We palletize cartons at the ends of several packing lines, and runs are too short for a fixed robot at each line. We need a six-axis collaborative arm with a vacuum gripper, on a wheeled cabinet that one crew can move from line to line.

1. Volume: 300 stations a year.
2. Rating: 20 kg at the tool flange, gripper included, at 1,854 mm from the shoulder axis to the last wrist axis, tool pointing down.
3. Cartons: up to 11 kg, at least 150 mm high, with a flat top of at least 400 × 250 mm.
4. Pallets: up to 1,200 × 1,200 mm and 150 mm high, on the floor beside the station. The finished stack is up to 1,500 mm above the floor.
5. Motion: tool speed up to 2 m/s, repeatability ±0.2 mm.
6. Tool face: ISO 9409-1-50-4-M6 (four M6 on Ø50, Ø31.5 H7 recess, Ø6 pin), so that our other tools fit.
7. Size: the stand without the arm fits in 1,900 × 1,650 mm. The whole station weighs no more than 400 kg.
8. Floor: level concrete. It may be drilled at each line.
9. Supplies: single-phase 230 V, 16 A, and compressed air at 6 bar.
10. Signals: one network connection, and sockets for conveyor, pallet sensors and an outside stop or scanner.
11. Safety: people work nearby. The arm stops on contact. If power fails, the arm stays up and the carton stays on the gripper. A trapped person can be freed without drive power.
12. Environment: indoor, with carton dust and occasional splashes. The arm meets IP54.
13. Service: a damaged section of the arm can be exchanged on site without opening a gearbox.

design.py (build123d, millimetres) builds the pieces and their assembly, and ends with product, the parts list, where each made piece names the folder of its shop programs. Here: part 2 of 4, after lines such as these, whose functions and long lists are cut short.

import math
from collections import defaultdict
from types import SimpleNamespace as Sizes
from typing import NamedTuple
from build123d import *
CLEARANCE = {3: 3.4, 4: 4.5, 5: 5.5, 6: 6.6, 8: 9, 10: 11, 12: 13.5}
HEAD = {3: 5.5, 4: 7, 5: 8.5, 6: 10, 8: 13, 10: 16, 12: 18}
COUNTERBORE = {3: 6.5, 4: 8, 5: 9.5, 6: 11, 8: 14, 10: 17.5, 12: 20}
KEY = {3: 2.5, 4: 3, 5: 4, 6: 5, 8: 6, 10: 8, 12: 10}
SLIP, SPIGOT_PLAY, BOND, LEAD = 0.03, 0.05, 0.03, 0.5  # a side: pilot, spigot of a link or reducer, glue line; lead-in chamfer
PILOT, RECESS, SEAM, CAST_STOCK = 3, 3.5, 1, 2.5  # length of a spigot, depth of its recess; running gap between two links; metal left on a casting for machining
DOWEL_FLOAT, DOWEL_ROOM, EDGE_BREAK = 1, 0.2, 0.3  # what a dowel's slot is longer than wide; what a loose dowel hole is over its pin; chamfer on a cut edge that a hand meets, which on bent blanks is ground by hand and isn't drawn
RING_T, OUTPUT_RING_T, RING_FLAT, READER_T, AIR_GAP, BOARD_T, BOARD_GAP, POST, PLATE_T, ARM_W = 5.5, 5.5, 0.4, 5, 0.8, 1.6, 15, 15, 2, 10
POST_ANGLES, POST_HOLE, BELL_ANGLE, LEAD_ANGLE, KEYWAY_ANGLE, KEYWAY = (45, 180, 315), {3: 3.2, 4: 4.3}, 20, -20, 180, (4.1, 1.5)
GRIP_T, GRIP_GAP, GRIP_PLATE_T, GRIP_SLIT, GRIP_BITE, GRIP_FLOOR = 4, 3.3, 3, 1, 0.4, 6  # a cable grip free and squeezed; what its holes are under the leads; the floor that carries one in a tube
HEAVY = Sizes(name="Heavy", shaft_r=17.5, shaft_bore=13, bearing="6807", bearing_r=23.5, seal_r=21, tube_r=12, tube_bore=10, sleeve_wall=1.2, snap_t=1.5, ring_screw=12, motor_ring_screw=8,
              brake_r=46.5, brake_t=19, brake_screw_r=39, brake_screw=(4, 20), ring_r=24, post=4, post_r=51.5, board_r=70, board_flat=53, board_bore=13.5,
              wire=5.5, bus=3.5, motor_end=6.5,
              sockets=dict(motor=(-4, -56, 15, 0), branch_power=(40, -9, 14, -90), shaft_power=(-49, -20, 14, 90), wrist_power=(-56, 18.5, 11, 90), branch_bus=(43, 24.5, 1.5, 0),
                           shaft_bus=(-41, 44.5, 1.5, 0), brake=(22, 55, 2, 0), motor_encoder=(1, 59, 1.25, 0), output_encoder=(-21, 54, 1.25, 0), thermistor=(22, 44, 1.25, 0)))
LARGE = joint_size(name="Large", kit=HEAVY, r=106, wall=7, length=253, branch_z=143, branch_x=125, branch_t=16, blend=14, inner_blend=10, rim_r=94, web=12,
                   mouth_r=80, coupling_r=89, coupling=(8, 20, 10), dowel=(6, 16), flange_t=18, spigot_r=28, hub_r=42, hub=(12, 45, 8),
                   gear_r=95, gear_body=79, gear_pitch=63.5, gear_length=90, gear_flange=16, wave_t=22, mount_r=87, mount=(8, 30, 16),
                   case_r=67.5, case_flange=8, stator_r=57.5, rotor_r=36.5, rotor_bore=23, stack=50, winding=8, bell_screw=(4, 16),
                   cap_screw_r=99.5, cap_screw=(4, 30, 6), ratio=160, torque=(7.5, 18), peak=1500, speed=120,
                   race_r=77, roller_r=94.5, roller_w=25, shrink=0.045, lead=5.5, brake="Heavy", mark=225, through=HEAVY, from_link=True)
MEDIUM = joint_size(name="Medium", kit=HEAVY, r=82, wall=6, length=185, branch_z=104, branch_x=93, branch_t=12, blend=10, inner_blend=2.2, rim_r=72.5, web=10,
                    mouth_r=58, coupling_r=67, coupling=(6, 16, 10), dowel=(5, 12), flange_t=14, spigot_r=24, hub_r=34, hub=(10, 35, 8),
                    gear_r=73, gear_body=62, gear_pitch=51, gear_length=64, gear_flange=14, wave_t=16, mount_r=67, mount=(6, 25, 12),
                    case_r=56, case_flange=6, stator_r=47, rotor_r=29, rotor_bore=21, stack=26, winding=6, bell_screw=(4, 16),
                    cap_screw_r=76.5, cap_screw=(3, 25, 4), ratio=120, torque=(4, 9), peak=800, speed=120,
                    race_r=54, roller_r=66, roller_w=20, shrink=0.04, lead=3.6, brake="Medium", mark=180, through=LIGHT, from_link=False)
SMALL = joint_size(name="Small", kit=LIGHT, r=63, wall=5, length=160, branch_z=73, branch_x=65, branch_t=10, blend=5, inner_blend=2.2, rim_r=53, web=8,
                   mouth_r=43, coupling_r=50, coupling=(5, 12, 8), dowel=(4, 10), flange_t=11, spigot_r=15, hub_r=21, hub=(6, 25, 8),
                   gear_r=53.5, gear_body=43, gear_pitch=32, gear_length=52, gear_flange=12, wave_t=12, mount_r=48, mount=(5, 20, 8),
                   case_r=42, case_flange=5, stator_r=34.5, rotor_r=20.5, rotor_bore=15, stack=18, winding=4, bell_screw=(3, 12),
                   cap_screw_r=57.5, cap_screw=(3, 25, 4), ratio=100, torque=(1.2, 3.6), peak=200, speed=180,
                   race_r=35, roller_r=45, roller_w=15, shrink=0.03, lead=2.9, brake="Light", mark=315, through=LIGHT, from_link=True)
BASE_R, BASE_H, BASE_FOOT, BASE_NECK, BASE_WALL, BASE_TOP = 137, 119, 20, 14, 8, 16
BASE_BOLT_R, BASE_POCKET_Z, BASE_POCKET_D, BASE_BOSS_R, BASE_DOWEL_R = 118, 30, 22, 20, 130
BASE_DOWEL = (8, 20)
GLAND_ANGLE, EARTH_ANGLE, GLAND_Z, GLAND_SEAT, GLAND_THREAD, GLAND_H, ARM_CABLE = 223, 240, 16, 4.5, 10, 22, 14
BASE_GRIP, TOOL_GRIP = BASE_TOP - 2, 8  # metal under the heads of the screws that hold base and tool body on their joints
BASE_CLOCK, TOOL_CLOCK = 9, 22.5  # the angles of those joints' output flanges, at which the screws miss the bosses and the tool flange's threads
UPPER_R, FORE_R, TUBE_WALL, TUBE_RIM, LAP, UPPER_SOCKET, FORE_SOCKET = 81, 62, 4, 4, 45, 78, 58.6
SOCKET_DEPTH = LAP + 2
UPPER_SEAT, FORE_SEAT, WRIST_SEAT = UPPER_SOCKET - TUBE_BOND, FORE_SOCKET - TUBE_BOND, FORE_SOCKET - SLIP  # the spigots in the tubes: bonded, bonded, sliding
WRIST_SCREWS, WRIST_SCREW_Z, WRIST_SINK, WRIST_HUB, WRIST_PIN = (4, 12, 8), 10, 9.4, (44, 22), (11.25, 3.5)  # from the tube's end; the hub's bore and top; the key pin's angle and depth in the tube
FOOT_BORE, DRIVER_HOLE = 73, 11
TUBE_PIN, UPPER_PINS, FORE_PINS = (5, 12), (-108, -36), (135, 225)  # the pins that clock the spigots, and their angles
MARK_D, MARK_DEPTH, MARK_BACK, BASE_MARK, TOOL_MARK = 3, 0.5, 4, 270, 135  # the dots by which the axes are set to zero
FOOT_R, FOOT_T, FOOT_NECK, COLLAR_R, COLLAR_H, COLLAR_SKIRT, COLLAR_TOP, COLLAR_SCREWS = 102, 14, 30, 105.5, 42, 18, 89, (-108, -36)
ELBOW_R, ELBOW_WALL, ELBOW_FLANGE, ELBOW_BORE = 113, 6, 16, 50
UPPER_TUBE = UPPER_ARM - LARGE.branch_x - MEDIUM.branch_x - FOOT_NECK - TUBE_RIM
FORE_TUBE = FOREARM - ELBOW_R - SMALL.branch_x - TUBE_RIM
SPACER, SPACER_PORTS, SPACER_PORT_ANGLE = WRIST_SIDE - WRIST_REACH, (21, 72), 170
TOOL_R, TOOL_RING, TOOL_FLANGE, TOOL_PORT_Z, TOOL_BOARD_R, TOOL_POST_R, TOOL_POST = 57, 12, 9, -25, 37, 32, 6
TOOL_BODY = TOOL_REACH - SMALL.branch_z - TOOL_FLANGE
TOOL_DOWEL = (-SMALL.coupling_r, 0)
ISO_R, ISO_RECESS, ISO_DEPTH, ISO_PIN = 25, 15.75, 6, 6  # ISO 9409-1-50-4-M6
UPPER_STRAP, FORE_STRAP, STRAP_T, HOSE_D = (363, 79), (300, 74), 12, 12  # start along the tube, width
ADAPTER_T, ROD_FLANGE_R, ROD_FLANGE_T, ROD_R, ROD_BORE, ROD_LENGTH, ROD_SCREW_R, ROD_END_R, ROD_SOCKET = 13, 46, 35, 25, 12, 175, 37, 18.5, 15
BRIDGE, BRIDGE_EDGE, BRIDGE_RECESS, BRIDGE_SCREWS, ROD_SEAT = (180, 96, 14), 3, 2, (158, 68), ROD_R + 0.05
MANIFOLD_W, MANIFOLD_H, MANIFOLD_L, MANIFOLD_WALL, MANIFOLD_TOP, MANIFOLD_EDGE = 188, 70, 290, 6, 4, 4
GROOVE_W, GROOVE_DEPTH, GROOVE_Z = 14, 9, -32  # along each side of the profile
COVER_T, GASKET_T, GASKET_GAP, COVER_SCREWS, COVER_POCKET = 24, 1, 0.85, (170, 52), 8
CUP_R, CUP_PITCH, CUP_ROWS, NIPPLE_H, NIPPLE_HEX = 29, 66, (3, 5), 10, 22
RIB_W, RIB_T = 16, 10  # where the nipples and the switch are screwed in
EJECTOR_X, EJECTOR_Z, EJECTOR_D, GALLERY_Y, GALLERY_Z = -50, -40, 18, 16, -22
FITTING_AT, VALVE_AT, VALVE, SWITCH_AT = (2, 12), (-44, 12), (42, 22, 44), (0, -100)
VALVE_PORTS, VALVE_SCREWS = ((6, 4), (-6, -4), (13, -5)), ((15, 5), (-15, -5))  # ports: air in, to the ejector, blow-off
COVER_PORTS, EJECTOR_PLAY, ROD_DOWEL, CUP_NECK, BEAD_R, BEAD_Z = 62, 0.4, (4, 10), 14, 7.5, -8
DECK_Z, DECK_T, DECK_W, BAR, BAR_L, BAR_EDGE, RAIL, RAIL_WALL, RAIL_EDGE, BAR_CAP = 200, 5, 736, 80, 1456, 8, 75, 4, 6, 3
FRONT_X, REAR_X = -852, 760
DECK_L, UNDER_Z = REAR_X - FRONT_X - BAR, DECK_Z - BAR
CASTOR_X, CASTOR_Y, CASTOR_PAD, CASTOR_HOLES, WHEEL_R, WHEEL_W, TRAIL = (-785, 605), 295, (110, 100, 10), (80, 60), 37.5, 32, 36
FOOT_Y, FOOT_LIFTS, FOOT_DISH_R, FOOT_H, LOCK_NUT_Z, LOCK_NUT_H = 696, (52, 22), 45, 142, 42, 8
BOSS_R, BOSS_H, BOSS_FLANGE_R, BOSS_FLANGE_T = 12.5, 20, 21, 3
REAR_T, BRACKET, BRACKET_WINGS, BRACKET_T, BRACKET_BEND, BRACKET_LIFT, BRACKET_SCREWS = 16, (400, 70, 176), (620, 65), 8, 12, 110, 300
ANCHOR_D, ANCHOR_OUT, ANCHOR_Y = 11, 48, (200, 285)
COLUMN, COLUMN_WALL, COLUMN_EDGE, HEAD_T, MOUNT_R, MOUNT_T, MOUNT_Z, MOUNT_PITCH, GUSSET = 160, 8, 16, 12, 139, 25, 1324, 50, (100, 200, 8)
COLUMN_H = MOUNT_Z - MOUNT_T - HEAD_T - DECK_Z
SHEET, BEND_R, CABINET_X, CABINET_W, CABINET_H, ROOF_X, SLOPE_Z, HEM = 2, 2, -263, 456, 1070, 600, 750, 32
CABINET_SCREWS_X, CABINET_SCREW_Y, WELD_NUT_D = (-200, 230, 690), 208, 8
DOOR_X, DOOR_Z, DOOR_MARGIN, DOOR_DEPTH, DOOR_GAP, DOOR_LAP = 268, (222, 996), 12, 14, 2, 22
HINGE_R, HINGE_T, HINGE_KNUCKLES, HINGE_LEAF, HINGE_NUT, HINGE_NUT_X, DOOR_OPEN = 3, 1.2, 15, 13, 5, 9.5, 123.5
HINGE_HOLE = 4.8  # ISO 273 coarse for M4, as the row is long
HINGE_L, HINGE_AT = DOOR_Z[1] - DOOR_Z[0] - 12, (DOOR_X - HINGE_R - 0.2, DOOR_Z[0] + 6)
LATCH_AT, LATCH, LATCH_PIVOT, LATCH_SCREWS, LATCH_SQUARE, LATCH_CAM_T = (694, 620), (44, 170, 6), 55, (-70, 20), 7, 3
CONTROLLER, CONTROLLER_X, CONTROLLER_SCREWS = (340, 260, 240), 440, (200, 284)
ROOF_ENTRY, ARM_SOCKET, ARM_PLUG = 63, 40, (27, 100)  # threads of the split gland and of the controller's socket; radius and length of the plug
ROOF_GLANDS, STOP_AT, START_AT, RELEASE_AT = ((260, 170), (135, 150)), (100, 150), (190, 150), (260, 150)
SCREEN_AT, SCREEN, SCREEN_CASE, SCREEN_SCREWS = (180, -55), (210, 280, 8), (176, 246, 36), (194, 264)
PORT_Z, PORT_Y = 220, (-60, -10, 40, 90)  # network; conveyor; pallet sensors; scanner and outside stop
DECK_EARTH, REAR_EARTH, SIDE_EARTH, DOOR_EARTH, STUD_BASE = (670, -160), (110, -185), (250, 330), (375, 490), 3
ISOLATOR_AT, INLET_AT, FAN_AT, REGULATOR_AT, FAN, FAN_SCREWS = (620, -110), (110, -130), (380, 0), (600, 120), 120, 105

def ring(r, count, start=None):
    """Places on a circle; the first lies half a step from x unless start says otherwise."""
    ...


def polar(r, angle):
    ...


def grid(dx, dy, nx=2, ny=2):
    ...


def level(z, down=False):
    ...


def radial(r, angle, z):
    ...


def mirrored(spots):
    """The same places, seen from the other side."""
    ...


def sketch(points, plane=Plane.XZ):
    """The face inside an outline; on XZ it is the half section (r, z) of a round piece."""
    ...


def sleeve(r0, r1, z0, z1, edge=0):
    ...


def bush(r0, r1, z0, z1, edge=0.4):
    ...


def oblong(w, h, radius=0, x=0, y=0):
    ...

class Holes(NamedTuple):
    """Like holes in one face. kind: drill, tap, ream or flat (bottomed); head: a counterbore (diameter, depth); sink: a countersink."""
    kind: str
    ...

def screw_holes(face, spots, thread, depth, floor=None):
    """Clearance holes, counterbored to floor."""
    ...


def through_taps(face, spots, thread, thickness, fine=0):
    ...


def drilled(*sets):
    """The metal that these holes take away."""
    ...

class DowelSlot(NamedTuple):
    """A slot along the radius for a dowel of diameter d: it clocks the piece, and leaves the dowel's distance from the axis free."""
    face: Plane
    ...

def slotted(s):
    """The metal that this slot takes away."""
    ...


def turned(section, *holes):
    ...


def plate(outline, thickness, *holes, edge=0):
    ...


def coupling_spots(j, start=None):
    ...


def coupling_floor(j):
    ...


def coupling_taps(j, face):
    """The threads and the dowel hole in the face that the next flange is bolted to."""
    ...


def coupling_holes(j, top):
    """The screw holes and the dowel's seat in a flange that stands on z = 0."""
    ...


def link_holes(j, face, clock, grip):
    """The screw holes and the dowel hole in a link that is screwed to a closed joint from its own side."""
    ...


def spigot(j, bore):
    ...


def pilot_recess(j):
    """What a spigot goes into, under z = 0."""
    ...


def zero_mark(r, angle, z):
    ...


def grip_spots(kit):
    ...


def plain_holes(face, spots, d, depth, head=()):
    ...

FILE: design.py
def make_standoff(thread, length):
    with BuildPart() as post:
        with BuildSketch():
            RegularPolygon((5.5 if thread == 3 else 7) / 2, 6, major_radius=False)
        extrude(amount=length)
        Cylinder(thread / 2, 6, align=(Align.CENTER, Align.CENTER, Align.MAX))
        add(drilled(plain_holes(level(length), [(0, 0)], thread, min(length - 1, 8))), mode=Mode.SUBTRACT)
    return post.part


def make_screw(d, length, head="cap"):
    """ISO 4762, 7380, 10642, 4017 or 4026."""
    shank = [(0, -length), (d / 2, -length, min(0.1 * d, 0.6))]
    top, section = {"cap": (d, [(d / 2, 0), (HEAD[d] / 2, 0), (HEAD[d] / 2, d, 0.1 * d)]),
                    "button": (0.55 * d, [(d / 2, 0), (0.95 * d, 0), (0.95 * d, 0.1 * d), (0.8 * d, 0.33 * d), (0.4 * d, 0.55 * d)]),
                    "countersunk": (0, [(d / 2, -0.62 * d), (1.12 * d, 0)]), "hexagon": (0, [(d / 2, 0)]), "set": (0, [(d / 2, 0)])}[head]
    with BuildPart() as screw:
        revolve(sketch([*shank, *section, (0, top)]), Axis.Z)
        with BuildSketch(level(top)):
            RegularPolygon((HEAD[d] if head == "hexagon" else KEY[d] if head == "cap" else 0.6 * d if head != "set" else d / 2) / 2, 6, major_radius=False)
        if head == "hexagon":
            extrude(amount=0.66 * d)
        else:
            extrude(amount=-(0.55 if head == "cap" else 0.4) * d, mode=Mode.SUBTRACT)
    return screw.part


def make_nut(thread, across, height):
    with BuildPart() as nut:
        with BuildSketch():
            RegularPolygon(across / 2, 6, major_radius=False)
            Circle(thread / 2, mode=Mode.SUBTRACT)
        extrude(amount=height)
    return nut.part


def make_weld_nut():
    return turned([(3, -0.9), (WELD_NUT_D / 2, -0.9), (WELD_NUT_D / 2, 0), (10, 0), (10, 1.5), (4.5, 1.5, -0.5), (4.5, 6), (3, 6)])


def make_earth_stud():
    return turned([(0, 0), (10, 0), (10, STUD_BASE, LEAD), (3, STUD_BASE), (3, STUD_BASE + 9, LEAD), (0, STUD_BASE + 9)])


def make_washer(bore, d, t):
    return turned(sleeve(bore / 2, d / 2, 0, t))


def make_dowel(d, length):
    """m6, for H7 holes."""
    return turned(sleeve(0, d / 2 + 0.005, 0, length, 0.1 * d))


# ================================================================ base and links
def base_outside(stock=0):
    return [(BASE_R + stock / BASE_FOOT, -stock), (BASE_R - 1, BASE_FOOT, -30), (LARGE.r + 0.5, BASE_H - BASE_NECK, -20), (LARGE.r, BASE_H + stock)]


def base_inside(stock=0):
    foot = BASE_R - 15
    return [(LARGE.mouth_r - stock, BASE_H + stock), (LARGE.mouth_r - stock, BASE_H - BASE_TOP), (LARGE.r - BASE_WALL + 1, BASE_H - BASE_TOP, -5),
            (foot, BASE_POCKET_Z + 4, -20), (foot + 1, -stock)]


def base_section():
    mouth, *inside = base_inside()
    return [*base_outside(), (*mouth, LEAD), *inside]


def base_bolts():
    return ring(BASE_BOLT_R, 4, 0)


def base_dowels():
    """The base has a hole for the first and a slot for the second."""
    return ring(BASE_DOWEL_R, 2, 135)


def base_slot():
    return DowelSlot(level(0, True), mirrored(base_dowels())[1], BASE_DOWEL[0], BASE_DOWEL[1] / 2 + 1)


def base_bosses(stock=0):
    """The walls behind the bolt pockets."""
    with BuildPart() as bosses:
        with Locations(*[(x, y, -stock) for x, y in base_bolts()]):
            Cone(BASE_BOSS_R - 2, BASE_BOSS_R + 1, BASE_H - BASE_TOP + 4 + stock, align=(Align.CENTER, Align.CENTER, Align.MIN))
        revolve(sketch([(0, -10), (BASE_R - 6, -10), (BASE_R - 6, BASE_FOOT), (LARGE.r - 3, BASE_H - BASE_NECK), (0, BASE_H - BASE_NECK)]), Axis.Z, mode=Mode.INTERSECT)
    return bosses.part


def base_room(stock=0):
    inside = base_inside(stock)
    with BuildPart() as room:
        revolve(sketch([(0, BASE_H + stock), *inside, (0, -stock)]), Axis.Z)
        add(base_bosses(stock), mode=Mode.SUBTRACT)
        fillet([edge for edge in room.edges() if edge.geom_type not in (GeomType.LINE, GeomType.CIRCLE)], 3)
    return room.part


def base_pockets():
    """Cast with a degree of draft; their floors are spot-faced for the bolts."""
    with BuildPart() as pockets:
        with BuildSketch(level(BASE_POCKET_Z + 2)):
            with PolarLocations(BASE_BOLT_R + 15, len(base_bolts())):
                SlotCenterToCenter(30, BASE_POCKET_D)
        extrude(amount=BASE_H, taper=-1.1)
        fillet(pockets.edges().group_by(Axis.Z)[0], 2.5)
    return pockets.part


def base_holes():
    """J1 is screwed on from inside, on spot faces."""
    seats = Holes("flat", level(BASE_H - BASE_TOP - 1, True), mirrored(coupling_spots(LARGE, BASE_CLOCK)), COUNTERBORE[LARGE.coupling[0]], BASE_TOP + 1 - BASE_GRIP)
    return dict(top=[*link_holes(LARGE, level(BASE_H), BASE_CLOCK, BASE_TOP), Holes("flat", level(BASE_POCKET_Z + 4), base_bolts(), COUNTERBORE[12], 4)],
                under=[screw_holes(level(0, True), base_bolts(), 12, BASE_POCKET_Z), Holes("ream", level(0, True), mirrored(base_dowels())[:1], BASE_DOWEL[0], BASE_DOWEL[1] / 2 + 1), seats],
                side=[Holes("tap", radial(BASE_R, GLAND_ANGLE, GLAND_Z), [(0, 0)], 20, 19, (28, GLAND_SEAT), 1.5), Holes("tap", radial(BASE_R, EARTH_ANGLE, GLAND_Z - 3), [(0, 0)], 4, 10, (9, 2))],
                jig=[zero_mark(LARGE.r + 0.15, BASE_MARK, BASE_H - MARK_BACK)])


def make_base():
    with BuildPart() as base:
        revolve(sketch([(0, 0), *base_outside(), (0, BASE_H)]), Axis.Z)
        add(base_room(), mode=Mode.SUBTRACT)
        add(base_pockets(), mode=Mode.SUBTRACT)
        add(Pos(0, 0, BASE_H) * pilot_recess(LARGE), mode=Mode.SUBTRACT)
        for h in sum(base_holes().values(), []):
            add(drilled(h), mode=Mode.SUBTRACT)
        add(slotted(base_slot()), mode=Mode.SUBTRACT)
    return base.part


# Each spigot lies in a machined socket and against a machined end of the tube, and two cross pins clock it and hold it as well. The pins are filled over and painted.
# The forearm's wrist end is not bonded: it slides in and is screwed, so that the wrist comes off as one unit.
def pin_faces(r, angles, z):
    return [radial(r, angle, z) for angle in angles]


def pin_holes(faces, wall):
    return [Holes("ream", face, [(0, 0)], TUBE_PIN[0], wall + 0.5) for face in faces]


def foot_flange_section():
    """Its floor carries a cable grip."""
    floor = GRIP_FLOOR - PILOT
    return [*spigot(LARGE, HEAVY.tube_r), (FOOT_R, 0, LEAD), (FOOT_R, FOOT_T, 1), (UPPER_R, FOOT_T), (UPPER_R, FOOT_NECK), (UPPER_SEAT, FOOT_NECK),
            (UPPER_SEAT, FOOT_NECK + LAP, 1), (FOOT_BORE, FOOT_NECK + LAP, LEAD), (FOOT_BORE, floor), (HEAVY.tube_r, floor, LEAD)]


def grip_taps(kit):
    return through_taps(level(-PILOT, True), grip_spots(kit), 3, GRIP_FLOOR)


def collar_screws(r):
    return [radial(r, angle, FOOT_T / 2) for angle in COLLAR_SCREWS]


def foot_flange_holes():
    """A socket on a long extension reaches J3's screws through the ring of holes in the floor, straight up the tube."""
    return dict(face=[screw_holes(level(0, True), coupling_spots(LARGE), LARGE.coupling[0], FOOT_T), coupling_holes(LARGE, FOOT_T)[1], grip_taps(HEAVY),
                      Holes("drill", level(-PILOT, True), coupling_spots(MEDIUM), DRIVER_HOLE, GRIP_FLOOR + 0.5)],
                jig=[*[Holes("tap", face, [(0, 0)], 3, 9) for face in collar_screws(FOOT_R)], *pin_holes(pin_faces(UPPER_SEAT, UPPER_PINS, FOOT_NECK + LAP / 2), 5)])


def make_foot_flange():
    return turned(foot_flange_section(), *sum(foot_flange_holes().values(), []))


def head_floor(j):
    """Where the screws that hold a housing on its tube flange bear."""
    return coupling_floor(j) + 4


def tube_flange_section(j):
    """It joins a housing to the far end of an arm tube, and its floor carries a cable grip"""
    r, room, top, floor = j.r - 1, j.coupling_r + HEAD[j.coupling[0]] / 2 + 1, TUBE_RIM + LAP, GRIP_FLOOR - PILOT
    seat, (bore, ledge) = (UPPER_SEAT, (j.mouth_r - 8, head_floor(j))) if j is MEDIUM else (WRIST_SEAT, WRIST_HUB)
    return [*spigot(j, j.kit.tube_r), (r, 0, LEAD), (r, TUBE_RIM), (seat, TUBE_RIM), (seat, top, 1), (room, top), (room, ledge), (bore, ledge, LEAD), (bore, floor), (j.kit.tube_r, floor, LEAD)]


def wrist_screws(r, z):
    return [radial(r, 360 * k / WRIST_SCREWS[2], z) for k in range(WRIST_SCREWS[2])]


def wrist_key(r):
    """On the forearm flange: the pin that clocks it in a notch of the tube."""
    return radial(r, WRIST_PIN[0], TUBE_RIM + WRIST_PIN[1])


def tube_flange_holes(j):
    thread, common = j.coupling[0], [coupling_holes(j, LAP)[1], grip_taps(j.kit)]
    if j is MEDIUM:
        return dict(face=[screw_holes(level(0, True), coupling_spots(j), thread, head_floor(j)), *common],
                    jig=pin_holes(pin_faces(UPPER_SEAT, [-angle for angle in UPPER_PINS], TUBE_RIM + LAP / 2), TUBE_WALL + 0.5))
    bore, ledge = WRIST_HUB
    return dict(face=[screw_holes(level(ledge), coupling_spots(j), thread, ledge, ledge - head_floor(j)), *common],
                jig=[*[through_taps(face, [(0, 0)], WRIST_SCREWS[0], WRIST_SEAT - bore) for face in wrist_screws(WRIST_SEAT, TUBE_RIM + WRIST_SCREW_Z)],
                     Holes("ream", wrist_key(WRIST_SEAT), [(0, 0)], j.dowel[0], j.dowel[1] - (FORE_R - WRIST_SEAT) + 0.5)])


def make_tube_flange(j):
    return turned(tube_flange_section(j), *sum(tube_flange_holes(j).values(), []))


def upper_pins(r):
    return [face for z in (LAP / 2, UPPER_TUBE - LAP / 2) for face in pin_faces(r, UPPER_PINS, z)]


def upper_tube_holes():
    return pin_holes(upper_pins(UPPER_R), TUBE_WALL)


def make_upper_tube():
    """Both ends are faced, and bored out to 1 mm a side over the raw bore, which takes up the tube's tolerance and ovality."""
    bore, far = UPPER_R - TUBE_WALL, UPPER_TUBE - SOCKET_DEPTH
    return turned([(UPPER_SOCKET, 0, LEAD), (UPPER_R, 0), (UPPER_R, UPPER_TUBE), (UPPER_SOCKET, UPPER_TUBE, LEAD), (UPPER_SOCKET, far), (bore, far), (bore, SOCKET_DEPTH), (UPPER_SOCKET, SOCKET_DEPTH)],
                  *upper_tube_holes())


def forearm_pins(r):
    return pin_faces(r, FORE_PINS, LAP / 2)


def forearm_holes():
    return [*pin_holes(forearm_pins(FORE_R), TUBE_WALL),
            *[Holes("drill", face, [(0, 0)], CLEARANCE[WRIST_SCREWS[0]], TUBE_WALL + 0.5, sink=WRIST_SINK) for face in wrist_screws(FORE_R, FORE_TUBE - WRIST_SCREW_Z)]]


def key_notch():
    """Angle, width and inner centre of the notch for the forearm flange's pin."""
    return -WRIST_PIN[0], SMALL.dowel[0] + 2 * SLIP, FORE_TUBE - WRIST_PIN[1] - 0.5


def forearm_section():
    """Both ends are faced and bored for their spigots."""
    bore, far = FORE_R - TUBE_WALL, FORE_TUBE - SOCKET_DEPTH
    return [(FORE_SOCKET, 0, LEAD), (FORE_R, 0), (FORE_R, FORE_TUBE), (FORE_SOCKET, FORE_TUBE, LEAD), (FORE_SOCKET, far), (bore, far - 2), (bore, SOCKET_DEPTH + 2), (FORE_SOCKET, SOCKET_DEPTH)]


def make_forearm_tube():
    angle, width, z = key_notch()
    with BuildPart() as tube:
        revolve(sketch(forearm_section()), Axis.Z)
        add(drilled(*forearm_holes()), mode=Mode.SUBTRACT)
        with BuildSketch(radial(FORE_R, angle, FORE_TUBE)):
            SlotCenterToCenter(2 * (FORE_TUBE - z), width)
        extrude(amount=-TUBE_WALL - 1, mode=Mode.SUBTRACT)
    return tube.part


def collar_section():
    """From the foot of the skirt over the top, and back down the inside; the walls have a degree of draft."""
    return [(COLLAR_R + 0.15, 0.3), (COLLAR_R - 0.2, COLLAR_SKIRT, -6), (COLLAR_TOP + 3, COLLAR_H, -4), (UPPER_R + 0.4, COLLAR_H), (UPPER_R + 0.5, COLLAR_H - 3),
            (COLLAR_TOP + 1.2, COLLAR_H - 3, -2), (FOOT_R - 0.4, COLLAR_SKIRT + 0.5, -3), (FOOT_R - 0.3, FOOT_T - 0.7), (FOOT_R + 0.6, FOOT_T - 1.6, -1.5), (FOOT_R + 0.85, 0.3)]


def collar_holes():
    return [Holes("drill", face, [(0, 0)], CLEARANCE[3], 4.2, sink=7.5) for face in collar_screws(COLLAR_R + 0.2)]


def make_collar():
    return turned(collar_section(), *collar_holes())


ELBOW_END = Plane((ELBOW_R, 0, -ELBOW_R), x_dir=(0, 0, -1), z_dir=(1, 0, 0))


def elbow_body(rows):
    """A loft through circles along the quarter turn; rows are (angle, radius)."""
    faces = []
    for angle, r in rows:
        c, s = polar(1, angle)
        with BuildSketch(Plane((ELBOW_R * (1 - c), 0, -ELBOW_R * s), x_dir=(c, 0, s), z_dir=(s, 0, -c))) as section:
            Circle(r)
        faces.append(section.sketch)
    with BuildPart() as body:
        loft(faces)
    return body.part


def elbow_rows(wall=0, start=0, end=90):
    angles = [start + (end - start) * k / 10 for k in range(11)]
    return [(a, MEDIUM.r - (MEDIUM.r - FORE_R) * (1 - math.cos(math.radians(2 * a))) / 2 - wall) for a in angles]


def elbow_room(out=1):
    with BuildPart() as room:
        add(elbow_body(elbow_rows(ELBOW_WALL, 2, 88)))
        split(bisect_by=level(-ELBOW_FLANGE), keep=Keep.BOTTOM)
        split(bisect_by=ELBOW_END.offset(-10), keep=Keep.BOTTOM)
        fillet(room.faces().filter_by(GeomType.PLANE).edges(), 2)
        revolve(sketch(sleeve(0, MEDIUM.mouth_r - CAST_STOCK, -ELBOW_FLANGE - 2, out)), Axis.Z)
        add(ELBOW_END.location * turned(sleeve(0, ELBOW_BORE, -14, LAP + out)))
    return room.part


def elbow_holes():
    return dict(face=coupling_taps(MEDIUM, level(0)),
                side=pin_holes([Plane(ELBOW_END.location * face.location) for face in pin_faces(FORE_SEAT, FORE_PINS, LAP / 2)], FORE_SEAT - ELBOW_BORE))


def make_elbow():
    with BuildPart() as elbow:
        add(elbow_body(elbow_rows()))
        add(ELBOW_END.location * turned([(0, -3), (FORE_SEAT, -3), (FORE_SEAT, LAP, 1), (0, LAP)]))
        add(elbow_room(), mode=Mode.SUBTRACT)
        add(pilot_recess(MEDIUM), mode=Mode.SUBTRACT)
        for h in sum(elbow_holes().values(), []):
            add(drilled(h), mode=Mode.SUBTRACT)
    return elbow.part


SPACER_TOP = Plane(Pos(0, 0, SPACER) * Rot(0, 0, 180 / SMALL.coupling[2]))


def spacer_section():
    r, bore = SMALL.r - 0.5, SMALL.mouth_r - 3
    return [*spigot(SMALL, bore), (r, 0, LEAD), (r, SPACER, LEAD), (SMALL.mouth_r, SPACER, LEAD), (SMALL.mouth_r, 8), (bore, 8, LEAD)]


def spacer_ports(r):
    """Ports for the leak test of the wrist, plugged afterwards."""
    return [radial(r, SPACER_PORT_ANGLE, z) for z in SPACER_PORTS]


def spacer_holes():
    thread = SMALL.coupling[0]
    return [Holes("flat", level(SPACER), coupling_spots(SMALL), COUNTERBORE[thread], SPACER - coupling_floor(SMALL) - 8),
            screw_holes(level(0, True), coupling_spots(SMALL), thread, coupling_floor(SMALL) + 8), coupling_holes(SMALL, SPACER)[1], *coupling_taps(SMALL, SPACER_TOP),
            *[hole for face in spacer_ports(SMALL.r - 0.5) for hole in (Holes("drill", face, [(0, 0)], 3.3, 21), Holes("tap", face, [(0, 0)], 4, 8))]]


def make_wrist_spacer():
    return turned(spacer_section(), *spacer_holes())


def tool_body_section():
    return [(SMALL.mouth_r, -TOOL_BODY, LEAD), (TOOL_R, -TOOL_BODY, LEAD), (TOOL_R, -TOOL_RING), (SMALL.r, -TOOL_RING, 1.5), (SMALL.r, 0, 1), (SMALL.mouth_r, 0, LEAD)]


def tool_screws():
    return ring(SMALL.coupling_r, 4)


def tool_body_holes():
    """It is screwed to J6 from the tool flange's side."""
    return [*link_holes(SMALL, level(0), TOOL_CLOCK, TOOL_GRIP), Holes("flat", level(-TOOL_BODY, True), mirrored(coupling_spots(SMALL, TOOL_CLOCK)), COUNTERBORE[SMALL.coupling[0]], TOOL_BODY - TOOL_GRIP),
            Holes("tap", level(-TOOL_BODY, True), tool_screws(), 5, 11),
            Holes("tap", radial(TOOL_R, 0, TOOL_PORT_Z), [(0, 0)], 16, 18, (19, 2), 1), Holes("tap", radial(TOOL_R, 90, TOOL_PORT_Z), [(0, 0)], 12, 18, (16, 2), 1)]


def tool_mark():
    return zero_mark(SMALL.r, TOOL_MARK, -MARK_BACK)


def tool_body_slot():
    return DowelSlot(level(-TOOL_BODY, True), TOOL_DOWEL, SMALL.dowel[0], SMALL.dowel[1] / 2 + 0.5)


def make_tool_body():
    with BuildPart() as body:
        add(turned(tool_body_section(), *tool_body_holes(), tool_mark()))
        add(slotted(tool_body_slot()), mode=Mode.SUBTRACT)
    return body.part


def tool_flange_section():
    seat = SMALL.mouth_r - SLIP
    return [(0, ISO_DEPTH), (ISO_RECESS, ISO_DEPTH), (ISO_RECESS, 0, LEAD), (TOOL_R, 0, LEAD), (TOOL_R, TOOL_FLANGE, LEAD), (seat, TOOL_FLANGE),
            (seat, TOOL_FLANGE + PILOT, LEAD), (0, TOOL_FLANGE + PILOT)]


def tool_posts():
    return ring(TOOL_POST_R, 3)


def tool_flange_holes():
    face, top = level(0, True), TOOL_FLANGE + PILOT
    return [through_taps(face, ring(ISO_R, 4), 6, top), Holes("ream", face, [(ISO_R, 0)], ISO_PIN, 7), screw_holes(face, tool_screws(), 5, TOOL_FLANGE, 5.5),
            Holes("tap", level(top), tool_posts(), 3, 7.5), Holes("ream", level(TOOL_FLANGE), [TOOL_DOWEL], SMALL.dowel[0], SMALL.dowel[1] / 2)]


def make_tool_flange():
    return turned(tool_flange_section(), *tool_flange_holes())


def make_tool_board():
    with BuildPart() as board:
        with BuildSketch():
            Circle(TOOL_BOARD_R)
            with Locations(*tool_posts()):
                Circle(POST_HOLE[3] / 2, mode=Mode.SUBTRACT)
        extrude(amount=BOARD_T)
    return board.part


def make_drag_button():
    return turned([(0, -15), (8, -15), (8, 0), (9, 0), (9, 2.5, LEAD), (7, 2.5), (7, 1.5), (6.5, 1.5), (6.5, 2.5, LEAD), (0, 2.5)])


def make_tool_connector():
    return turned([(0, -15), (6, -15), (6, 0), (7.5, 0), (7.5, 14, 1), (5, 16), (3.5, 28), (0, 28)])


def make_base_gland():
    """It only clamps and seals the arm cable, whose cores run on unbroken to J1's board."""
    with BuildPart() as gland:
        revolve(sketch([(0, -GLAND_THREAD), (10, -GLAND_THREAD, LEAD), (10, 0), (11.5, 0), (11.5, GLAND_H, -4), (0, GLAND_H)]), Axis.Z)
        for z, height in ((0, 4), (7, 9)):
            with BuildSketch(level(z)):
                RegularPolygon(12, 6, major_radius=False, rotation=30)
            extrude(amount=height)
        Cylinder(ARM_CABLE / 2, 4 * GLAND_H, mode=Mode.SUBTRACT)
    return gland.part


def make_strap(r, width, angle):
    """A hook-and-loop sleeve round an arm tube, with a loop for the hose at that angle and an overlapping end."""
    hose = polar(r + HOSE_D / 2 + 1, angle)
    with BuildPart() as strap:
        with BuildSketch():
            Circle(r + STRAP_T)
            with Locations(hose):
                Circle(HOSE_D / 2 + 5)
            with Locations(polar(r + STRAP_T, angle - 105)):
                SlotCenterToCenter(24, 6, rotation=angle - 15)
            Circle(r - 0.2, mode=Mode.SUBTRACT)
            with Locations(hose):
                Circle(HOSE_D / 2 + 0.4, mode=Mode.SUBTRACT)
        extrude(amount=width)
    return strap.part

# ================================================================ gripper
FLANGE_PIN, ROD_PIN = polar(ROD_SCREW_R, 20), (ROD_END_R, 0)


def rod_dowel_hole(face, spot):
    return Holes("ream", face, [spot] if face.z_dir.Z > 0 else mirrored([spot]), ROD_DOWEL[0], ROD_DOWEL[1] / 2 + 0.5 * (face.z_dir.Z < 0))


def adapter_section():
    seat = ISO_RECESS - SLIP
    return [(0, PILOT - ADAPTER_T), (ROD_FLANGE_R, PILOT - ADAPTER_T), (ROD_FLANGE_R, -ADAPTER_T, LEAD), (TOOL_R, -ADAPTER_T, 1), (TOOL_R, 0, LEAD), (seat, 0), (seat, ISO_DEPTH - 2, LEAD), (0, ISO_DEPTH - 2)]


def adapter_holes():
    under, web = level(PILOT - ADAPTER_T, True), ADAPTER_T - PILOT
    return [screw_holes(under, ring(ISO_R, 4), 6, web, 6.5), through_taps(under, ring(ROD_SCREW_R, 4, 0), 6, web), Holes("ream", level(0), [(ISO_R, 0)], ISO_PIN, 6),
            rod_dowel_hole(under, FLANGE_PIN)]


def make_adapter():
    return turned(adapter_section(), *adapter_holes())


def rod_flange_section():
    r, floor = ROD_FLANGE_R - SLIP, ROD_SOCKET - ROD_FLANGE_T
    return [(ROD_BORE - 2, floor), (ROD_SEAT, floor), (ROD_SEAT, -ROD_FLANGE_T, LEAD), (r, -ROD_FLANGE_T, 1), (r, PILOT, LEAD), (ROD_BORE - 2, PILOT, LEAD)]


def rod_flange_holes():
    return [screw_holes(level(-ROD_FLANGE_T, True), ring(ROD_SCREW_R, 4, 0), 6, ROD_FLANGE_T + PILOT, 17),
            screw_holes(level(PILOT), ring(ROD_END_R, 4), 6, ROD_FLANGE_T + PILOT - ROD_SOCKET, 9),
            rod_dowel_hole(level(PILOT), FLANGE_PIN), rod_dowel_hole(level(ROD_SOCKET - ROD_FLANGE_T, True), ROD_PIN)]


def make_rod_flange():
    return turned(rod_flange_section(), *rod_flange_holes())


def rod_section():
    return bush(ROD_BORE, ROD_R, -ROD_LENGTH, 0, LEAD)


def rod_holes():
    return [hole for face in (level(0), level(-ROD_LENGTH, True)) for hole in (Holes("tap", face, ring(ROD_END_R, 4), 6, 13), rod_dowel_hole(face, ROD_PIN))]


def make_rod():
    return turned(rod_section(), *rod_holes())


def bridge_holes():
    return [screw_holes(level(BRIDGE[2]), grid(*BRIDGE_SCREWS), 6, BRIDGE[2], 6.5), screw_holes(level(0, True), ring(ROD_END_R, 4), 6, BRIDGE[2], 6.5),
            rod_dowel_hole(level(BRIDGE[2] - BRIDGE_RECESS), ROD_PIN)]


def make_bridge_plate():
    with BuildPart() as bridge:
        extrude(sketch(oblong(*BRIDGE[:2], BRIDGE_EDGE), Plane.XY), BRIDGE[2], dir=(0, 0, 1))
        chamfer(bridge.faces().filter_by(Plane.XY).edges(), EDGE_BREAK)
        with BuildSketch(level(BRIDGE[2])):
            Circle(ROD_SEAT)
        extrude(amount=-BRIDGE_RECESS, mode=Mode.SUBTRACT)
        add(drilled(*bridge_holes()), mode=Mode.SUBTRACT)
    return bridge.part


def both_sides(right):
    return right + [(-p[0], *p[1:]) for p in right[::-1]]


def manifold_outline():
    x, low, high = MANIFOLD_W / 2, GROOVE_Z - GROOVE_W / 2, GROOVE_Z + GROOVE_W / 2
    return both_sides([(x, -MANIFOLD_H, -MANIFOLD_EDGE), (x, low), (x - GROOVE_DEPTH, low, -1), (x - GROOVE_DEPTH, high, -1), (x, high), (x, 0, -MANIFOLD_EDGE)])


def manifold_chamber():
    x, floor, rib, half = MANIFOLD_W / 2 - GROOVE_DEPTH - MANIFOLD_TOP, MANIFOLD_WALL - MANIFOLD_H, RIB_T - MANIFOLD_H, RIB_W / 2
    return both_sides([(half, rib, -1), (half, floor, -2), (CUP_PITCH - half, floor, -2), (CUP_PITCH - half, rib, -1), (x - 3, rib, -2), (x - 3, floor + 10, -1), (x, floor + 10, -1),
                       (x, -16, -2), (x - 8, -16, -3), (x - 8, -MANIFOLD_TOP, -2), (half, -MANIFOLD_TOP, -2), (half, -RIB_T, -1)])


def end_face(y, way):
    """A face across the gripper, about the middle of the profile."""
    return Plane((0, y, -MANIFOLD_H / 2), x_dir=(1, 0, 0), z_dir=(0, way, 0))


def cup_spots():
    return grid(CUP_PITCH, CUP_PITCH, *CUP_ROWS)


def manifold_holes():
    return [through_taps(level(-MANIFOLD_H, True), cup_spots(), 10, RIB_T, 1), Holes("tap", level(0), grid(*BRIDGE_SCREWS), 6, 10.5),
            through_taps(level(0), [SWITCH_AT], 10, RIB_T, 1), *[Holes("tap", end_face(way * MANIFOLD_L / 2, way), grid(*COVER_SCREWS), 5, 11) for way in (1, -1)]]


def make_manifold():
    with BuildPart() as manifold:
        extrude(sketch(manifold_outline()), MANIFOLD_L / 2, both=True)
        chamfer(manifold.faces().filter_by(Plane.XZ).edges(), EDGE_BREAK)
        extrude(sketch(manifold_chamber()), MANIFOLD_L / 2, both=True, mode=Mode.SUBTRACT)
        add(drilled(*manifold_holes()), mode=Mode.SUBTRACT)
    return manifold.part


def gasket_outline():
    return oblong(MANIFOLD_W - 1, MANIFOLD_H - 1, MANIFOLD_EDGE, y=-MANIFOLD_H / 2)


def make_gasket():
    with BuildPart() as gasket:
        with BuildSketch():
            add(sketch(gasket_outline(), Plane.XY))
            add(sketch(manifold_chamber(), Plane.XY), mode=Mode.SUBTRACT)
            with Locations((0, -MANIFOLD_H / 2)), Locations(*grid(*COVER_SCREWS)):
                Circle(CLEARANCE[5] / 2, mode=Mode.SUBTRACT)
        extrude(amount=GASKET_T)
    return gasket.part


def on_valve(spots):
    return [(VALVE_AT[0] + x, VALVE_AT[1] + y) for x, y in spots]


def cover_ports():
    """Two plugged ports into the chamber; the blow-off air comes in through the one under the valve."""
    return grid(COVER_PORTS, 0, 2, 1)


def cover_holes(way):
    """The supply cover (way 1) leads the air from the fitting through the valve to the ejector, or into the chamber to let go; the other lets it out"""
    seat = [(EJECTOR_X, way * (EJECTOR_Z + MANIFOLD_H / 2))]
    holes = [screw_holes(end_face(way * COVER_T, way), grid(*COVER_SCREWS), 5, COVER_T, COVER_POCKET)]
    if way < 0:
        return holes + [Holes("flat", end_face(0, 1), seat, EJECTOR_D, 7), Holes("tap", end_face(-COVER_T, -1), mirrored(seat), 16, COVER_T - 4, fine=1.5)]
    back = Plane((-MANIFOLD_W / 2, GALLERY_Y, GALLERY_Z), x_dir=(0, 1, 0), z_dir=(-1, 0, 0))
    inlet, outlet, blow = on_valve(VALVE_PORTS)
    return holes + [Holes("flat", end_face(0, -1), seat, EJECTOR_D, 12), Holes("drill", level(0), [FITTING_AT], 10.5, 2 - GALLERY_Z), Holes("tap", level(0), [FITTING_AT], 12, 11, fine=1.5),
                    Holes("drill", level(0), [inlet], 5, -GALLERY_Z), Holes("drill", level(0), [outlet], 5, -EJECTOR_Z - 5), Holes("tap", level(0), on_valve(VALVE_SCREWS), 3, 8),
                    Holes("drill", back, [(0, 0)], 8.5, MANIFOLD_W / 2 + FITTING_AT[0] - 2), Holes("tap", back, [(0, 0)], 10, 13),
                    through_taps(end_face(COVER_T, 1), cover_ports(), 10, COVER_T), Holes("drill", level(0), [blow], 5, MANIFOLD_H / 2 - 2)]


def make_end_cover(way):
    with BuildPart() as cover:
        extrude(sketch(oblong(MANIFOLD_W, MANIFOLD_H, MANIFOLD_EDGE, y=-MANIFOLD_H / 2)), COVER_T, dir=(0, way, 0))
        chamfer(cover.faces().filter_by(Plane.XZ).edges(), EDGE_BREAK)
        for h in cover_holes(way):
            add(drilled(h), mode=Mode.SUBTRACT)
        with BuildSketch(end_face(way * COVER_T, way)):  # the screws' pockets are open to the sides
            with Locations(*grid(MANIFOLD_W, COVER_SCREWS[1])):
                Rectangle(MANIFOLD_W - COVER_SCREWS[0], COUNTERBORE[5])
        extrude(amount=-COVER_POCKET, mode=Mode.SUBTRACT)
    return cover.part


def make_ejector():
    """Along z, with the nozzle at the top; it draws the chamber's air in through the side ports. Its sealed ends slide in the covers, which bear on the gaskets alone."""
    half, r = MANIFOLD_L / 2 + GASKET_GAP, EJECTOR_D / 2 - SLIP
    return turned([(6, -half - 5), (r, -half - 5, LEAD), (r, -half), (11, -half), (11, half - EJECTOR_PLAY), (r, half - EJECTOR_PLAY), (r, half + 4, LEAD), (3, half + 4), (3, half - 30), (6, half - 60)],
                  *[plain_holes(radial(11, 0, half - z), [(0, 0)], 7, 22) for z in (40, 70, 100)])


def make_silencer():
    with BuildPart() as silencer:
        revolve(sketch([(6, -9), (8, -9, LEAD), (8, 0), (11, 0), (11, 6, 2), (0, 6), (0, 4), (6, 4)]), Axis.Z)
        with PolarLocations(4, 4):
            Cylinder(1.5, 14, mode=Mode.SUBTRACT)
    return silencer.part


def make_nipple():
    bead = BEAD_Z - NIPPLE_H
    with BuildPart() as nipple:
        revolve(sketch([(2, bead - 5), (4.5, bead - 5), (BEAD_R, bead - 2), (BEAD_R, bead), (5, bead), (5, RIB_T, LEAD), (2, RIB_T)]), Axis.Z)
        with BuildSketch():
            RegularPolygon(NIPPLE_HEX / 2, 6, major_radius=False)
            Circle(2, mode=Mode.SUBTRACT)
        extrude(amount=-NIPPLE_H)
    return nipple.part


def make_cup():
    """Two and a half bellows. The groove in its neck snaps over the square shoulder of the nipple's bead."""
    crest, root = CUP_R - 1, CUP_R - 12
    outside = [(CUP_NECK, 0, 1), (CUP_NECK, -17, -3), (crest + 4, -28, -2), (root - 2, -37, -1), (crest + 4, -46, -2), (root - 2, -54, -1), (CUP_R, -63), (CUP_R, -64.5)]
    return turned([(4.8, 0), *outside, (CUP_R - 2, -64.5), (root - 7, -54, -2), (crest - 1, -46, -1), (root - 7, -37, -2), (crest - 1, -28, -1), (8, -19), (4.8, -16),
                   (4.8, BEAD_Z - 5), (BEAD_R, BEAD_Z - 2.3), (BEAD_R, BEAD_Z), (4.8, BEAD_Z)])


def make_fitting():
    with BuildPart() as fitting:
        revolve(sketch([(4, -8), (6, -8, LEAD), (6, 0), (9, 0), (9, 19), (8, 19), (8, 22), (10, 22), (10, 24), (HOSE_D / 2, 24), (HOSE_D / 2, 8), (4, 8)]), Axis.Z)
        with BuildSketch():
            RegularPolygon(9.5, 6, major_radius=False)
            Circle(8, mode=Mode.SUBTRACT)
        extrude(amount=12)
    return fitting.part


def make_valve():
    with BuildPart() as valve:
        extrude(sketch(oblong(*VALVE[:2], 2), Plane.XY), VALVE[2], dir=(0, 0, 1))
        add(drilled(plain_holes(level(VALVE[2]), VALVE_SCREWS, CLEARANCE[3], VALVE[2], (COUNTERBORE[3], VALVE[2] - 19))), mode=Mode.SUBTRACT)
        add(drilled(plain_holes(level(0, True), mirrored(VALVE_PORTS), 5, 10)), mode=Mode.SUBTRACT)
        with BuildSketch(level(4)):
            SlotCenterPoint((0, 0), VALVE_PORTS[0], 6)
        extrude(amount=7, mode=Mode.SUBTRACT)
    return valve.part


def make_vacuum_switch():
    return turned([(1.5, -RIB_T), (5, -RIB_T, LEAD), (5, 0), (11, 0), (11, 24, 2), (0, 24), (0, 4), (1.5, 4)])


# ================================================================ stand
def box_tube(size, wall, edge, length, *holes):
    """Square tube along z, about its middle."""
    with BuildPart() as tube:
        extrude(sketch(oblong(size, size, edge), Plane.XY), length / 2, both=True)
        extrude(sketch(oblong(size - 2 * wall, size - 2 * wall, max(edge - wall, 1)), Plane.XY), length / 2, both=True, mode=Mode.SUBTRACT)
        for h in holes:
            add(drilled(h), mode=Mode.SUBTRACT)
    return tube.part


def vent(size, wall):
    """Lets the air out while the tube is welded shut"""
    return Holes("drill", radial(size / 2, 0, 0), [(0, 0)], 6, wall + 1)


def bar_holes():
    return [Holes("drill", radial(BAR / 2, 0, 0), grid(2 * FOOT_Y, 0, 2, 1), 2 * BOSS_R, RAIL_WALL + 1), vent(BAR, RAIL_WALL)]


def make_front_bar():
    return box_tube(BAR, RAIL_WALL, BAR_EDGE, BAR_L - 2 * BAR_CAP, *bar_holes())


def make_rail():
    return box_tube(RAIL, RAIL_WALL, RAIL_EDGE, DECK_L - REAR_T, vent(RAIL, RAIL_WALL))


def make_cross_member():
    return box_tube(RAIL, RAIL_WALL, RAIL_EDGE, DECK_W - 2 * RAIL, vent(RAIL, RAIL_WALL))


def make_column():
    return box_tube(COLUMN, COLUMN_WALL, COLUMN_EDGE, COLUMN_H, vent(COLUMN, COLUMN_WALL))


def make_bar_cap():
    return plate(oblong(BAR, BAR, BAR_EDGE), BAR_CAP)


def bracket_screws():
    return grid(0, BRACKET_SCREWS, 1, 2)


def rear_plate_holes():
    return through_taps(level(REAR_T), bracket_screws(), 12, REAR_T)


def rear_plate_outline():
    return oblong(RAIL, DECK_W, 2)


def make_rear_plate():
    return plate(rear_plate_outline(), REAR_T, rear_plate_holes(), edge=EDGE_BREAK)


def bracket_slots():
    """As seen from behind, above the bracket's sole."""
    return [oblong(12.5, BRACKET_LIFT + 12, 6.2, y, UNDER_Z + RAIL / 2 - BRACKET_LIFT / 2) for _, y in bracket_screws()]


def bracket_anchors():
    return [way * y for way in (-1, 1) for y in ANCHOR_Y]


def bracket_back(foot):
    """Its outline, from this height up."""
    (width, _, height), (wings, low) = BRACKET, BRACKET_WINGS
    return both_sides([(wings / 2, foot), (wings / 2, low), (width / 2, low, -10), (width / 2, height)])


def make_floor_bracket():
    """Its back lies on z = 0 and its sole on y = 0. The anchors' holes lie behind the cabinet, with nothing over them."""
    (_, sole, height), t = BRACKET, BRACKET_T
    with BuildPart() as bracket:
        extrude(sketch([(0, 0, -BRACKET_BEND - t), (height, 0), (height, t), (t, t, -BRACKET_BEND), (t, sole), (0, sole)], Plane.YZ), BRACKET_WINGS[0] / 2, both=True)
        extrude(sketch(bracket_back(0), Plane.XY), sole, dir=(0, 0, 1), mode=Mode.INTERSECT)
        for slot in bracket_slots():
            extrude(sketch(slot, Plane.XY), t, dir=(0, 0, 1), mode=Mode.SUBTRACT)
        add(drilled(plain_holes(Plane.XZ, [(x, ANCHOR_OUT) for x in bracket_anchors()], ANCHOR_D, t)), mode=Mode.SUBTRACT)
    return bracket.part


def deck_outline():
    return oblong(DECK_L, DECK_W, 2, x=REAR_X - DECK_L / 2)


def cabinet_screws():
    return [(x, way * CABINET_SCREW_Y) for x in CABINET_SCREWS_X for way in (-1, 1)]


def controller_screws():
    return [(CONTROLLER_X + x, y) for x, y in grid(*CONTROLLER_SCREWS)]


def deck_holes():
    return [through_taps(level(DECK_T), controller_screws(), 5, DECK_T), plain_holes(level(DECK_T), cabinet_screws(), 7, DECK_T)]


def make_deck_plate():
    return plate(deck_outline(), DECK_T, *deck_holes(), edge=EDGE_BREAK)


def castor_pad_holes():
    return through_taps(level(CASTOR_PAD[2]), grid(*CASTOR_HOLES), 8, CASTOR_PAD[2])


def make_castor_pad():
    return plate(oblong(*CASTOR_PAD[:2], 6), CASTOR_PAD[2], castor_pad_holes())


def foot_boss_section():
    """It goes up into the front bar, which rests on its flange."""
    r = BOSS_R - 0.2
    return [(0, 0), (BOSS_FLANGE_R, 0, LEAD), (BOSS_FLANGE_R, BOSS_FLANGE_T), (r, BOSS_FLANGE_T), (r, BOSS_H, 1), (0, BOSS_H)]


def foot_boss_holes():
    return through_taps(level(BOSS_H), [(0, 0)], 16, BOSS_H)


def make_foot_boss():
    return turned(foot_boss_section(), foot_boss_holes())


def gusset_outline():
    w, h, _ = GUSSET
    return [(0, 0, 10), (w, 0), (w, 15), (15, h), (0, h)]


def make_gusset():
    return plate(gusset_outline(), GUSSET[2])


def mount_screws():
    return [spot for spot in grid(MOUNT_PITCH, MOUNT_PITCH, 3, 3) if any(spot)]


def column_head_holes():
    return through_taps(level(HEAD_T), mount_screws(), 12, HEAD_T)


def make_column_head():
    return plate(oblong(COLUMN, COLUMN, COLUMN_EDGE), HEAD_T, column_head_holes())


def mounting_plate_section():
    return sleeve(0, MOUNT_R, 0, MOUNT_T, 1.5)


def mounting_plate_holes():
    top = level(MOUNT_T)
    return [through_taps(top, base_bolts(), 12, MOUNT_T), screw_holes(top, mount_screws(), 12, MOUNT_T, 13), Holes("ream", top, base_dowels(), BASE_DOWEL[0], BASE_DOWEL[1] / 2)]


def make_mounting_plate():
    return turned(mounting_plate_section(), *mounting_plate_holes())


def make_castor_plate():
    with BuildPart() as top:
        extrude(sketch(oblong(CASTOR_PAD[0] - 10, CASTOR_PAD[1] - 18, 10), Plane.XY), 4, dir=(0, 0, -1))
        revolve(sketch([(0, -4), (31, -4), (31, -10, -3), (8, -10), (8, -20.1), (12, -20.1), (12, -23), (0, -23)]), Axis.Z)
        add(drilled(plain_holes(level(0), grid(*CASTOR_HOLES), CLEARANCE[8], 4)), mode=Mode.SUBTRACT)
    return top.part


AXLE_Z = WHEEL_R + CASTOR_PAD[2] - UNDER_Z


def make_castor_fork():
    leg = [(-26, -17), (26, -17), (TRAIL + 15, AXLE_Z + 8, -10), (TRAIL + 10, AXLE_Z - 14, -10), (TRAIL - 10, AXLE_Z - 14, -10), (-26, -34, -10)]
    with BuildPart() as fork:
        revolve(sketch([(8.1, -10.1), (34, -10.1, -3), (34, -20), (8.1, -20)]), Axis.Z)
        for way in (-1, 1):
            extrude(sketch(leg, Plane.XZ.offset(way * (WHEEL_W / 2 + 0.3))), 4, dir=(0, -way, 0))
        with BuildSketch(Plane.XZ):
            with Locations((TRAIL, AXLE_Z)):
                Circle(5)
        extrude(amount=WHEEL_W / 2 + 1, both=True)
        for way in (-1, 1):
            with BuildSketch(Plane.XZ.offset(way * (WHEEL_W / 2 + 4.3))):
                with Locations((TRAIL, AXLE_Z)):
                    RegularPolygon(9, 6)
            extrude(amount=way * 7)
    return fork.part


def make_castor_wheel():
    w = WHEEL_W / 2
    return turned([(5.05, -w), (13, -w), (15, 4 - w), (25, 4 - w), (27, -w), (WHEEL_R, -w, -6), (WHEEL_R, w, -6), (27, w), (25, w - 4), (15, w - 4), (13, w), (5.05, w)])


def make_levelling_foot():
    with BuildPart() as foot:
        revolve(sketch([(0, 0), (FOOT_DISH_R, 0, 1), (FOOT_DISH_R, 7, 1), (28, 13, -20), (12, 25), (8, 25), (8, FOOT_H, 1), (0, FOOT_H)]), Axis.Z)
        with BuildSketch(level(25)):
            RegularPolygon(11, 6, major_radius=False)
        extrude(amount=11)
    return foot.part


def inset(points, by):
    """A counter-clockwise outline with each edge moved in by its own amount."""
    lines = []
    for a, b, d in zip(points, points[1:] + points[:1], by):
        way = (Vector(*b) - Vector(*a)).normalized()
        lines.append((Vector(*a) + Vector(-way.Y, way.X) * d, way))
    return [tuple(p + u * ((q - p).cross(v).Z / u.cross(v).Z))[:2] for (p, u), (q, v) in zip(lines[-1:] + lines[:-1], lines)]


def pan_flanges(outline, heights):
    """The flat of a folded panel, and for each flange the ends of its root and its outside height."""
    flat = inset(outline, [BEND_R + SHEET if h else 0 for h in heights])
    flanges = []
    for k, h in enumerate(heights):
        if h:
            a, b = Vector(*flat[k]), Vector(*flat[(k + 1) % len(flat)])
            way = (b - a).normalized()
            flanges.append((k, a + way * bool(heights[k - 1]), b - way * bool(heights[(k + 1) % len(flat)]), h))
    return flat, flanges


def pan(outline, heights, windows=(), holes=()):
    """A sheet on z = 0 whose flanges are folded up; holes are sets of Holes, as drilled takes them."""
    flat, flanges = pan_flanges(outline, heights)
    out = BEND_R + SHEET
    with BuildPart() as panel:
        extrude(sketch(flat, Plane.XY), SHEET, dir=(0, 0, 1))
        for _, a, b, h in flanges:
            way = (b - a).normalized()
            section = Plane(a, x_dir=(way.Y, -way.X, 0), z_dir=-way)
            extrude(sketch([(0, 0), (out, 0, -out), (out, h), (BEND_R, h), (BEND_R, SHEET, -BEND_R), (0, SHEET)], section), (b - a).length, dir=way)
        for window in windows:
            extrude(sketch(window, Plane.XY), SHEET, dir=(0, 0, 1), mode=Mode.SUBTRACT)
        for h in holes:
            add(drilled(h), mode=Mode.SUBTRACT)
    return panel.part


# The panels are drawn as seen from inside the cabinet: the door side has its x toward the front.
SIDE = [(CABINET_X, 0), (REAR_X, 0), (REAR_X, SLOPE_Z), (ROOF_X, CABINET_H), (CABINET_X, CABINET_H)]


def flipped(points):
    return [(-p[0], *p[1:]) for p in points[::-1]]


def door_outline(margin=0):
    return inset(SIDE, [DOOR_Z[0] + margin, DOOR_MARGIN + margin, DOOR_MARGIN + margin, CABINET_H - DOOR_Z[1] + margin, DOOR_X - CABINET_X + margin])


def hem_holes(way):
    return plain_holes(Plane((0, 0, 0), x_dir=(1, 0, 0), z_dir=(0, -1, 0)), [(way * x, CABINET_W / 2 - CABINET_SCREW_Y) for x in CABINET_SCREWS_X], WELD_NUT_D, SHEET)


def hinge_screws(x=0, z=0):
    return [(x + HINGE_NUT_X, z + HINGE_L / 2 + dz) for _, dz in grid(0, 175, 1, 5)]


def door_side_pan():
    """The door side, folded round to make the front."""
    hinge_holes = plain_holes(level(SHEET), flipped(hinge_screws(*HINGE_AT)), HINGE_HOLE, SHEET)
    return flipped(SIDE), [0, 0, 0, HEM, CABINET_W - SHEET], [[(*p, -6) for p in flipped(door_outline(DOOR_LAP))]], [hem_holes(-1), hinge_holes]


def plain_side_pan():
    return SIDE, [HEM, 0, 0, 0, 0], [], [hem_holes(1)]


def door_pan():
    x, z = LATCH_AT
    holes = [plain_holes(level(SHEET), [(-x, z + LATCH_PIVOT)], 22, SHEET), plain_holes(level(SHEET), [(-x, z + dz) for dz in LATCH_SCREWS], CLEARANCE[4], SHEET)]
    return flipped(door_outline()), [DOOR_DEPTH] * 5, [], holes


def make_door_side():
    return pan(*door_side_pan())


def make_plain_side():
    return pan(*plain_side_pan())


def make_door():
    return pan(*door_pan())


SLOPE = Vector(REAR_X - ROOF_X, 0, SLOPE_Z - CABINET_H).normalized()
ROOF_FACES = (Plane((0, 0, CABINET_H), x_dir=(1, 0, 0), z_dir=(0, 0, 1)), Plane((ROOF_X, 0, CABINET_H), x_dir=SLOPE, z_dir=(-SLOPE.Z, 0, SLOPE.X)),
              Plane((REAR_X, 0, 0), x_dir=(0, 0, -1), z_dir=(1, 0, 0)))
ROOF_START, ROOF_END = CABINET_X + SHEET, SHEET + 0.5


def on_rear(at):
    return -at[0], at[1]


def roof_cuts():
    """What is cut out of the top, the slope and the rear: outlines, and round holes (x, y, d)."""
    (fx, fy), (rx, ry) = on_rear(FAN_AT), on_rear(REGULATOR_AT)
    slots = [oblong(6, 90, 2.9, fx + 11 * k, fy) for k in range(-4, 5)] + [oblong(6, 160, 2.9, -130 - 12 * k, 90) for k in range(6)]
    return (([oblong(COLUMN + 4, COLUMN + 4, COLUMN_EDGE)], [(*at, d) for at, d in zip(ROOF_GLANDS, (ROOF_ENTRY + 0.5, 20.5))]),
            ([oblong(SCREEN_CASE[0] + 1, SCREEN_CASE[1] + 1, 3, *SCREEN_AT)], [*[(*at, 22.5) for at in (STOP_AT, START_AT, RELEASE_AT)],
                                                                               *[(SCREEN_AT[0] + x, SCREEN_AT[1] + y, CLEARANCE[4]) for x, y in grid(*SCREEN_SCREWS)]]),
            (slots, [*[(*on_rear(at), 22.5) for at in (ISOLATOR_AT, INLET_AT, *[(PORT_Z, y) for y in PORT_Y])], (rx, ry, 18), *[(rx + x, ry, CLEARANCE[4]) for x in (-20, 20)],
                     *[(fx + x, fy + y, CLEARANCE[4]) for x, y in grid(FAN_SCREWS, FAN_SCREWS)]]))


def make_roof():
    inner, out = inset(SIDE, [SHEET] * 5), BEND_R + SHEET
    section = [(REAR_X, ROOF_END), (*SIDE[2], -out), (*SIDE[3], -out), (ROOF_START, CABINET_H), (ROOF_START, CABINET_H - SHEET), (*inner[3], -BEND_R), (*inner[2], -BEND_R), (REAR_X - SHEET, ROOF_END)]
    with BuildPart() as roof:
        extrude(sketch(section), CABINET_W / 2 - SHEET, both=True)
        with BuildSketch(ROOF_FACES[0]):  # clears the inside of the front corner's bend
            with Locations((ROOF_START, SHEET - CABINET_W / 2)):
                RegularPolygon(2 * BEND_R, 4)
        extrude(amount=-SHEET, mode=Mode.SUBTRACT)
        for face, (windows, holes) in zip(ROOF_FACES, roof_cuts()):
            with BuildSketch(face):
                for window in windows:
                    add(sketch(window, Plane.XY))
                for x, y, d in holes:
                    with Locations((x, y)):
                        Circle(d / 2)
            extrude(amount=-SHEET, mode=Mode.SUBTRACT)
    return roof.part


def make_hinge_leaf(moving):
    """A continuous hinge along z, about its pin; the cabinet's side lies at y = HINGE_R."""
    step = HINGE_L / HINGE_KNUCKLES
    with BuildPart() as leaf:
        strip = oblong(HINGE_T, 8, x=HINGE_R + 0.2 - HINGE_T / 2, y=-4) if moving else oblong(HINGE_LEAF, HINGE_T, x=HINGE_LEAF / 2, y=HINGE_R - HINGE_T / 2)
        extrude(sketch(strip, Plane.XY), HINGE_L, dir=(0, 0, 1))
        for k in range(HINGE_KNUCKLES):
            with Locations((0, 0, (k + 0.5) * step)):
                if k % 2 == moving:
                    Cylinder(HINGE_R - 0.1 * moving, step - 0.3 * moving)
                else:
                    Cylinder(HINGE_R + 0.9, step + 0.3 * moving, mode=Mode.SUBTRACT)
        Cylinder(1.5 + 0.05 * moving, HINGE_L, align=(Align.CENTER, Align.CENTER, Align.MIN), mode=Mode.SUBTRACT if moving else Mode.ADD)
        if not moving:
            with BuildSketch(Plane.XZ.offset(-HINGE_R)):
                with Locations(*hinge_screws()):
                    Circle(3.2)
            extrude(amount=HINGE_NUT)
            add(drilled(plain_holes(Plane.XZ.offset(HINGE_NUT - HINGE_R), hinge_screws(), 4, HINGE_NUT)), mode=Mode.SUBTRACT)
    return leaf.part


def make_door_seal():
    """20 high when free, it is drawn as the latch squeezes it, by 30%"""
    with BuildPart() as seal:
        for margin, mode in ((DOOR_LAP - 10, Mode.ADD), (DOOR_LAP - 2, Mode.SUBTRACT)):
            extrude(sketch([(-x, z, -5) for x, z in door_outline(margin)], level(SHEET)), DOOR_DEPTH + DOOR_GAP - SHEET, dir=(0, 0, 1), mode=mode)
    return seal.part
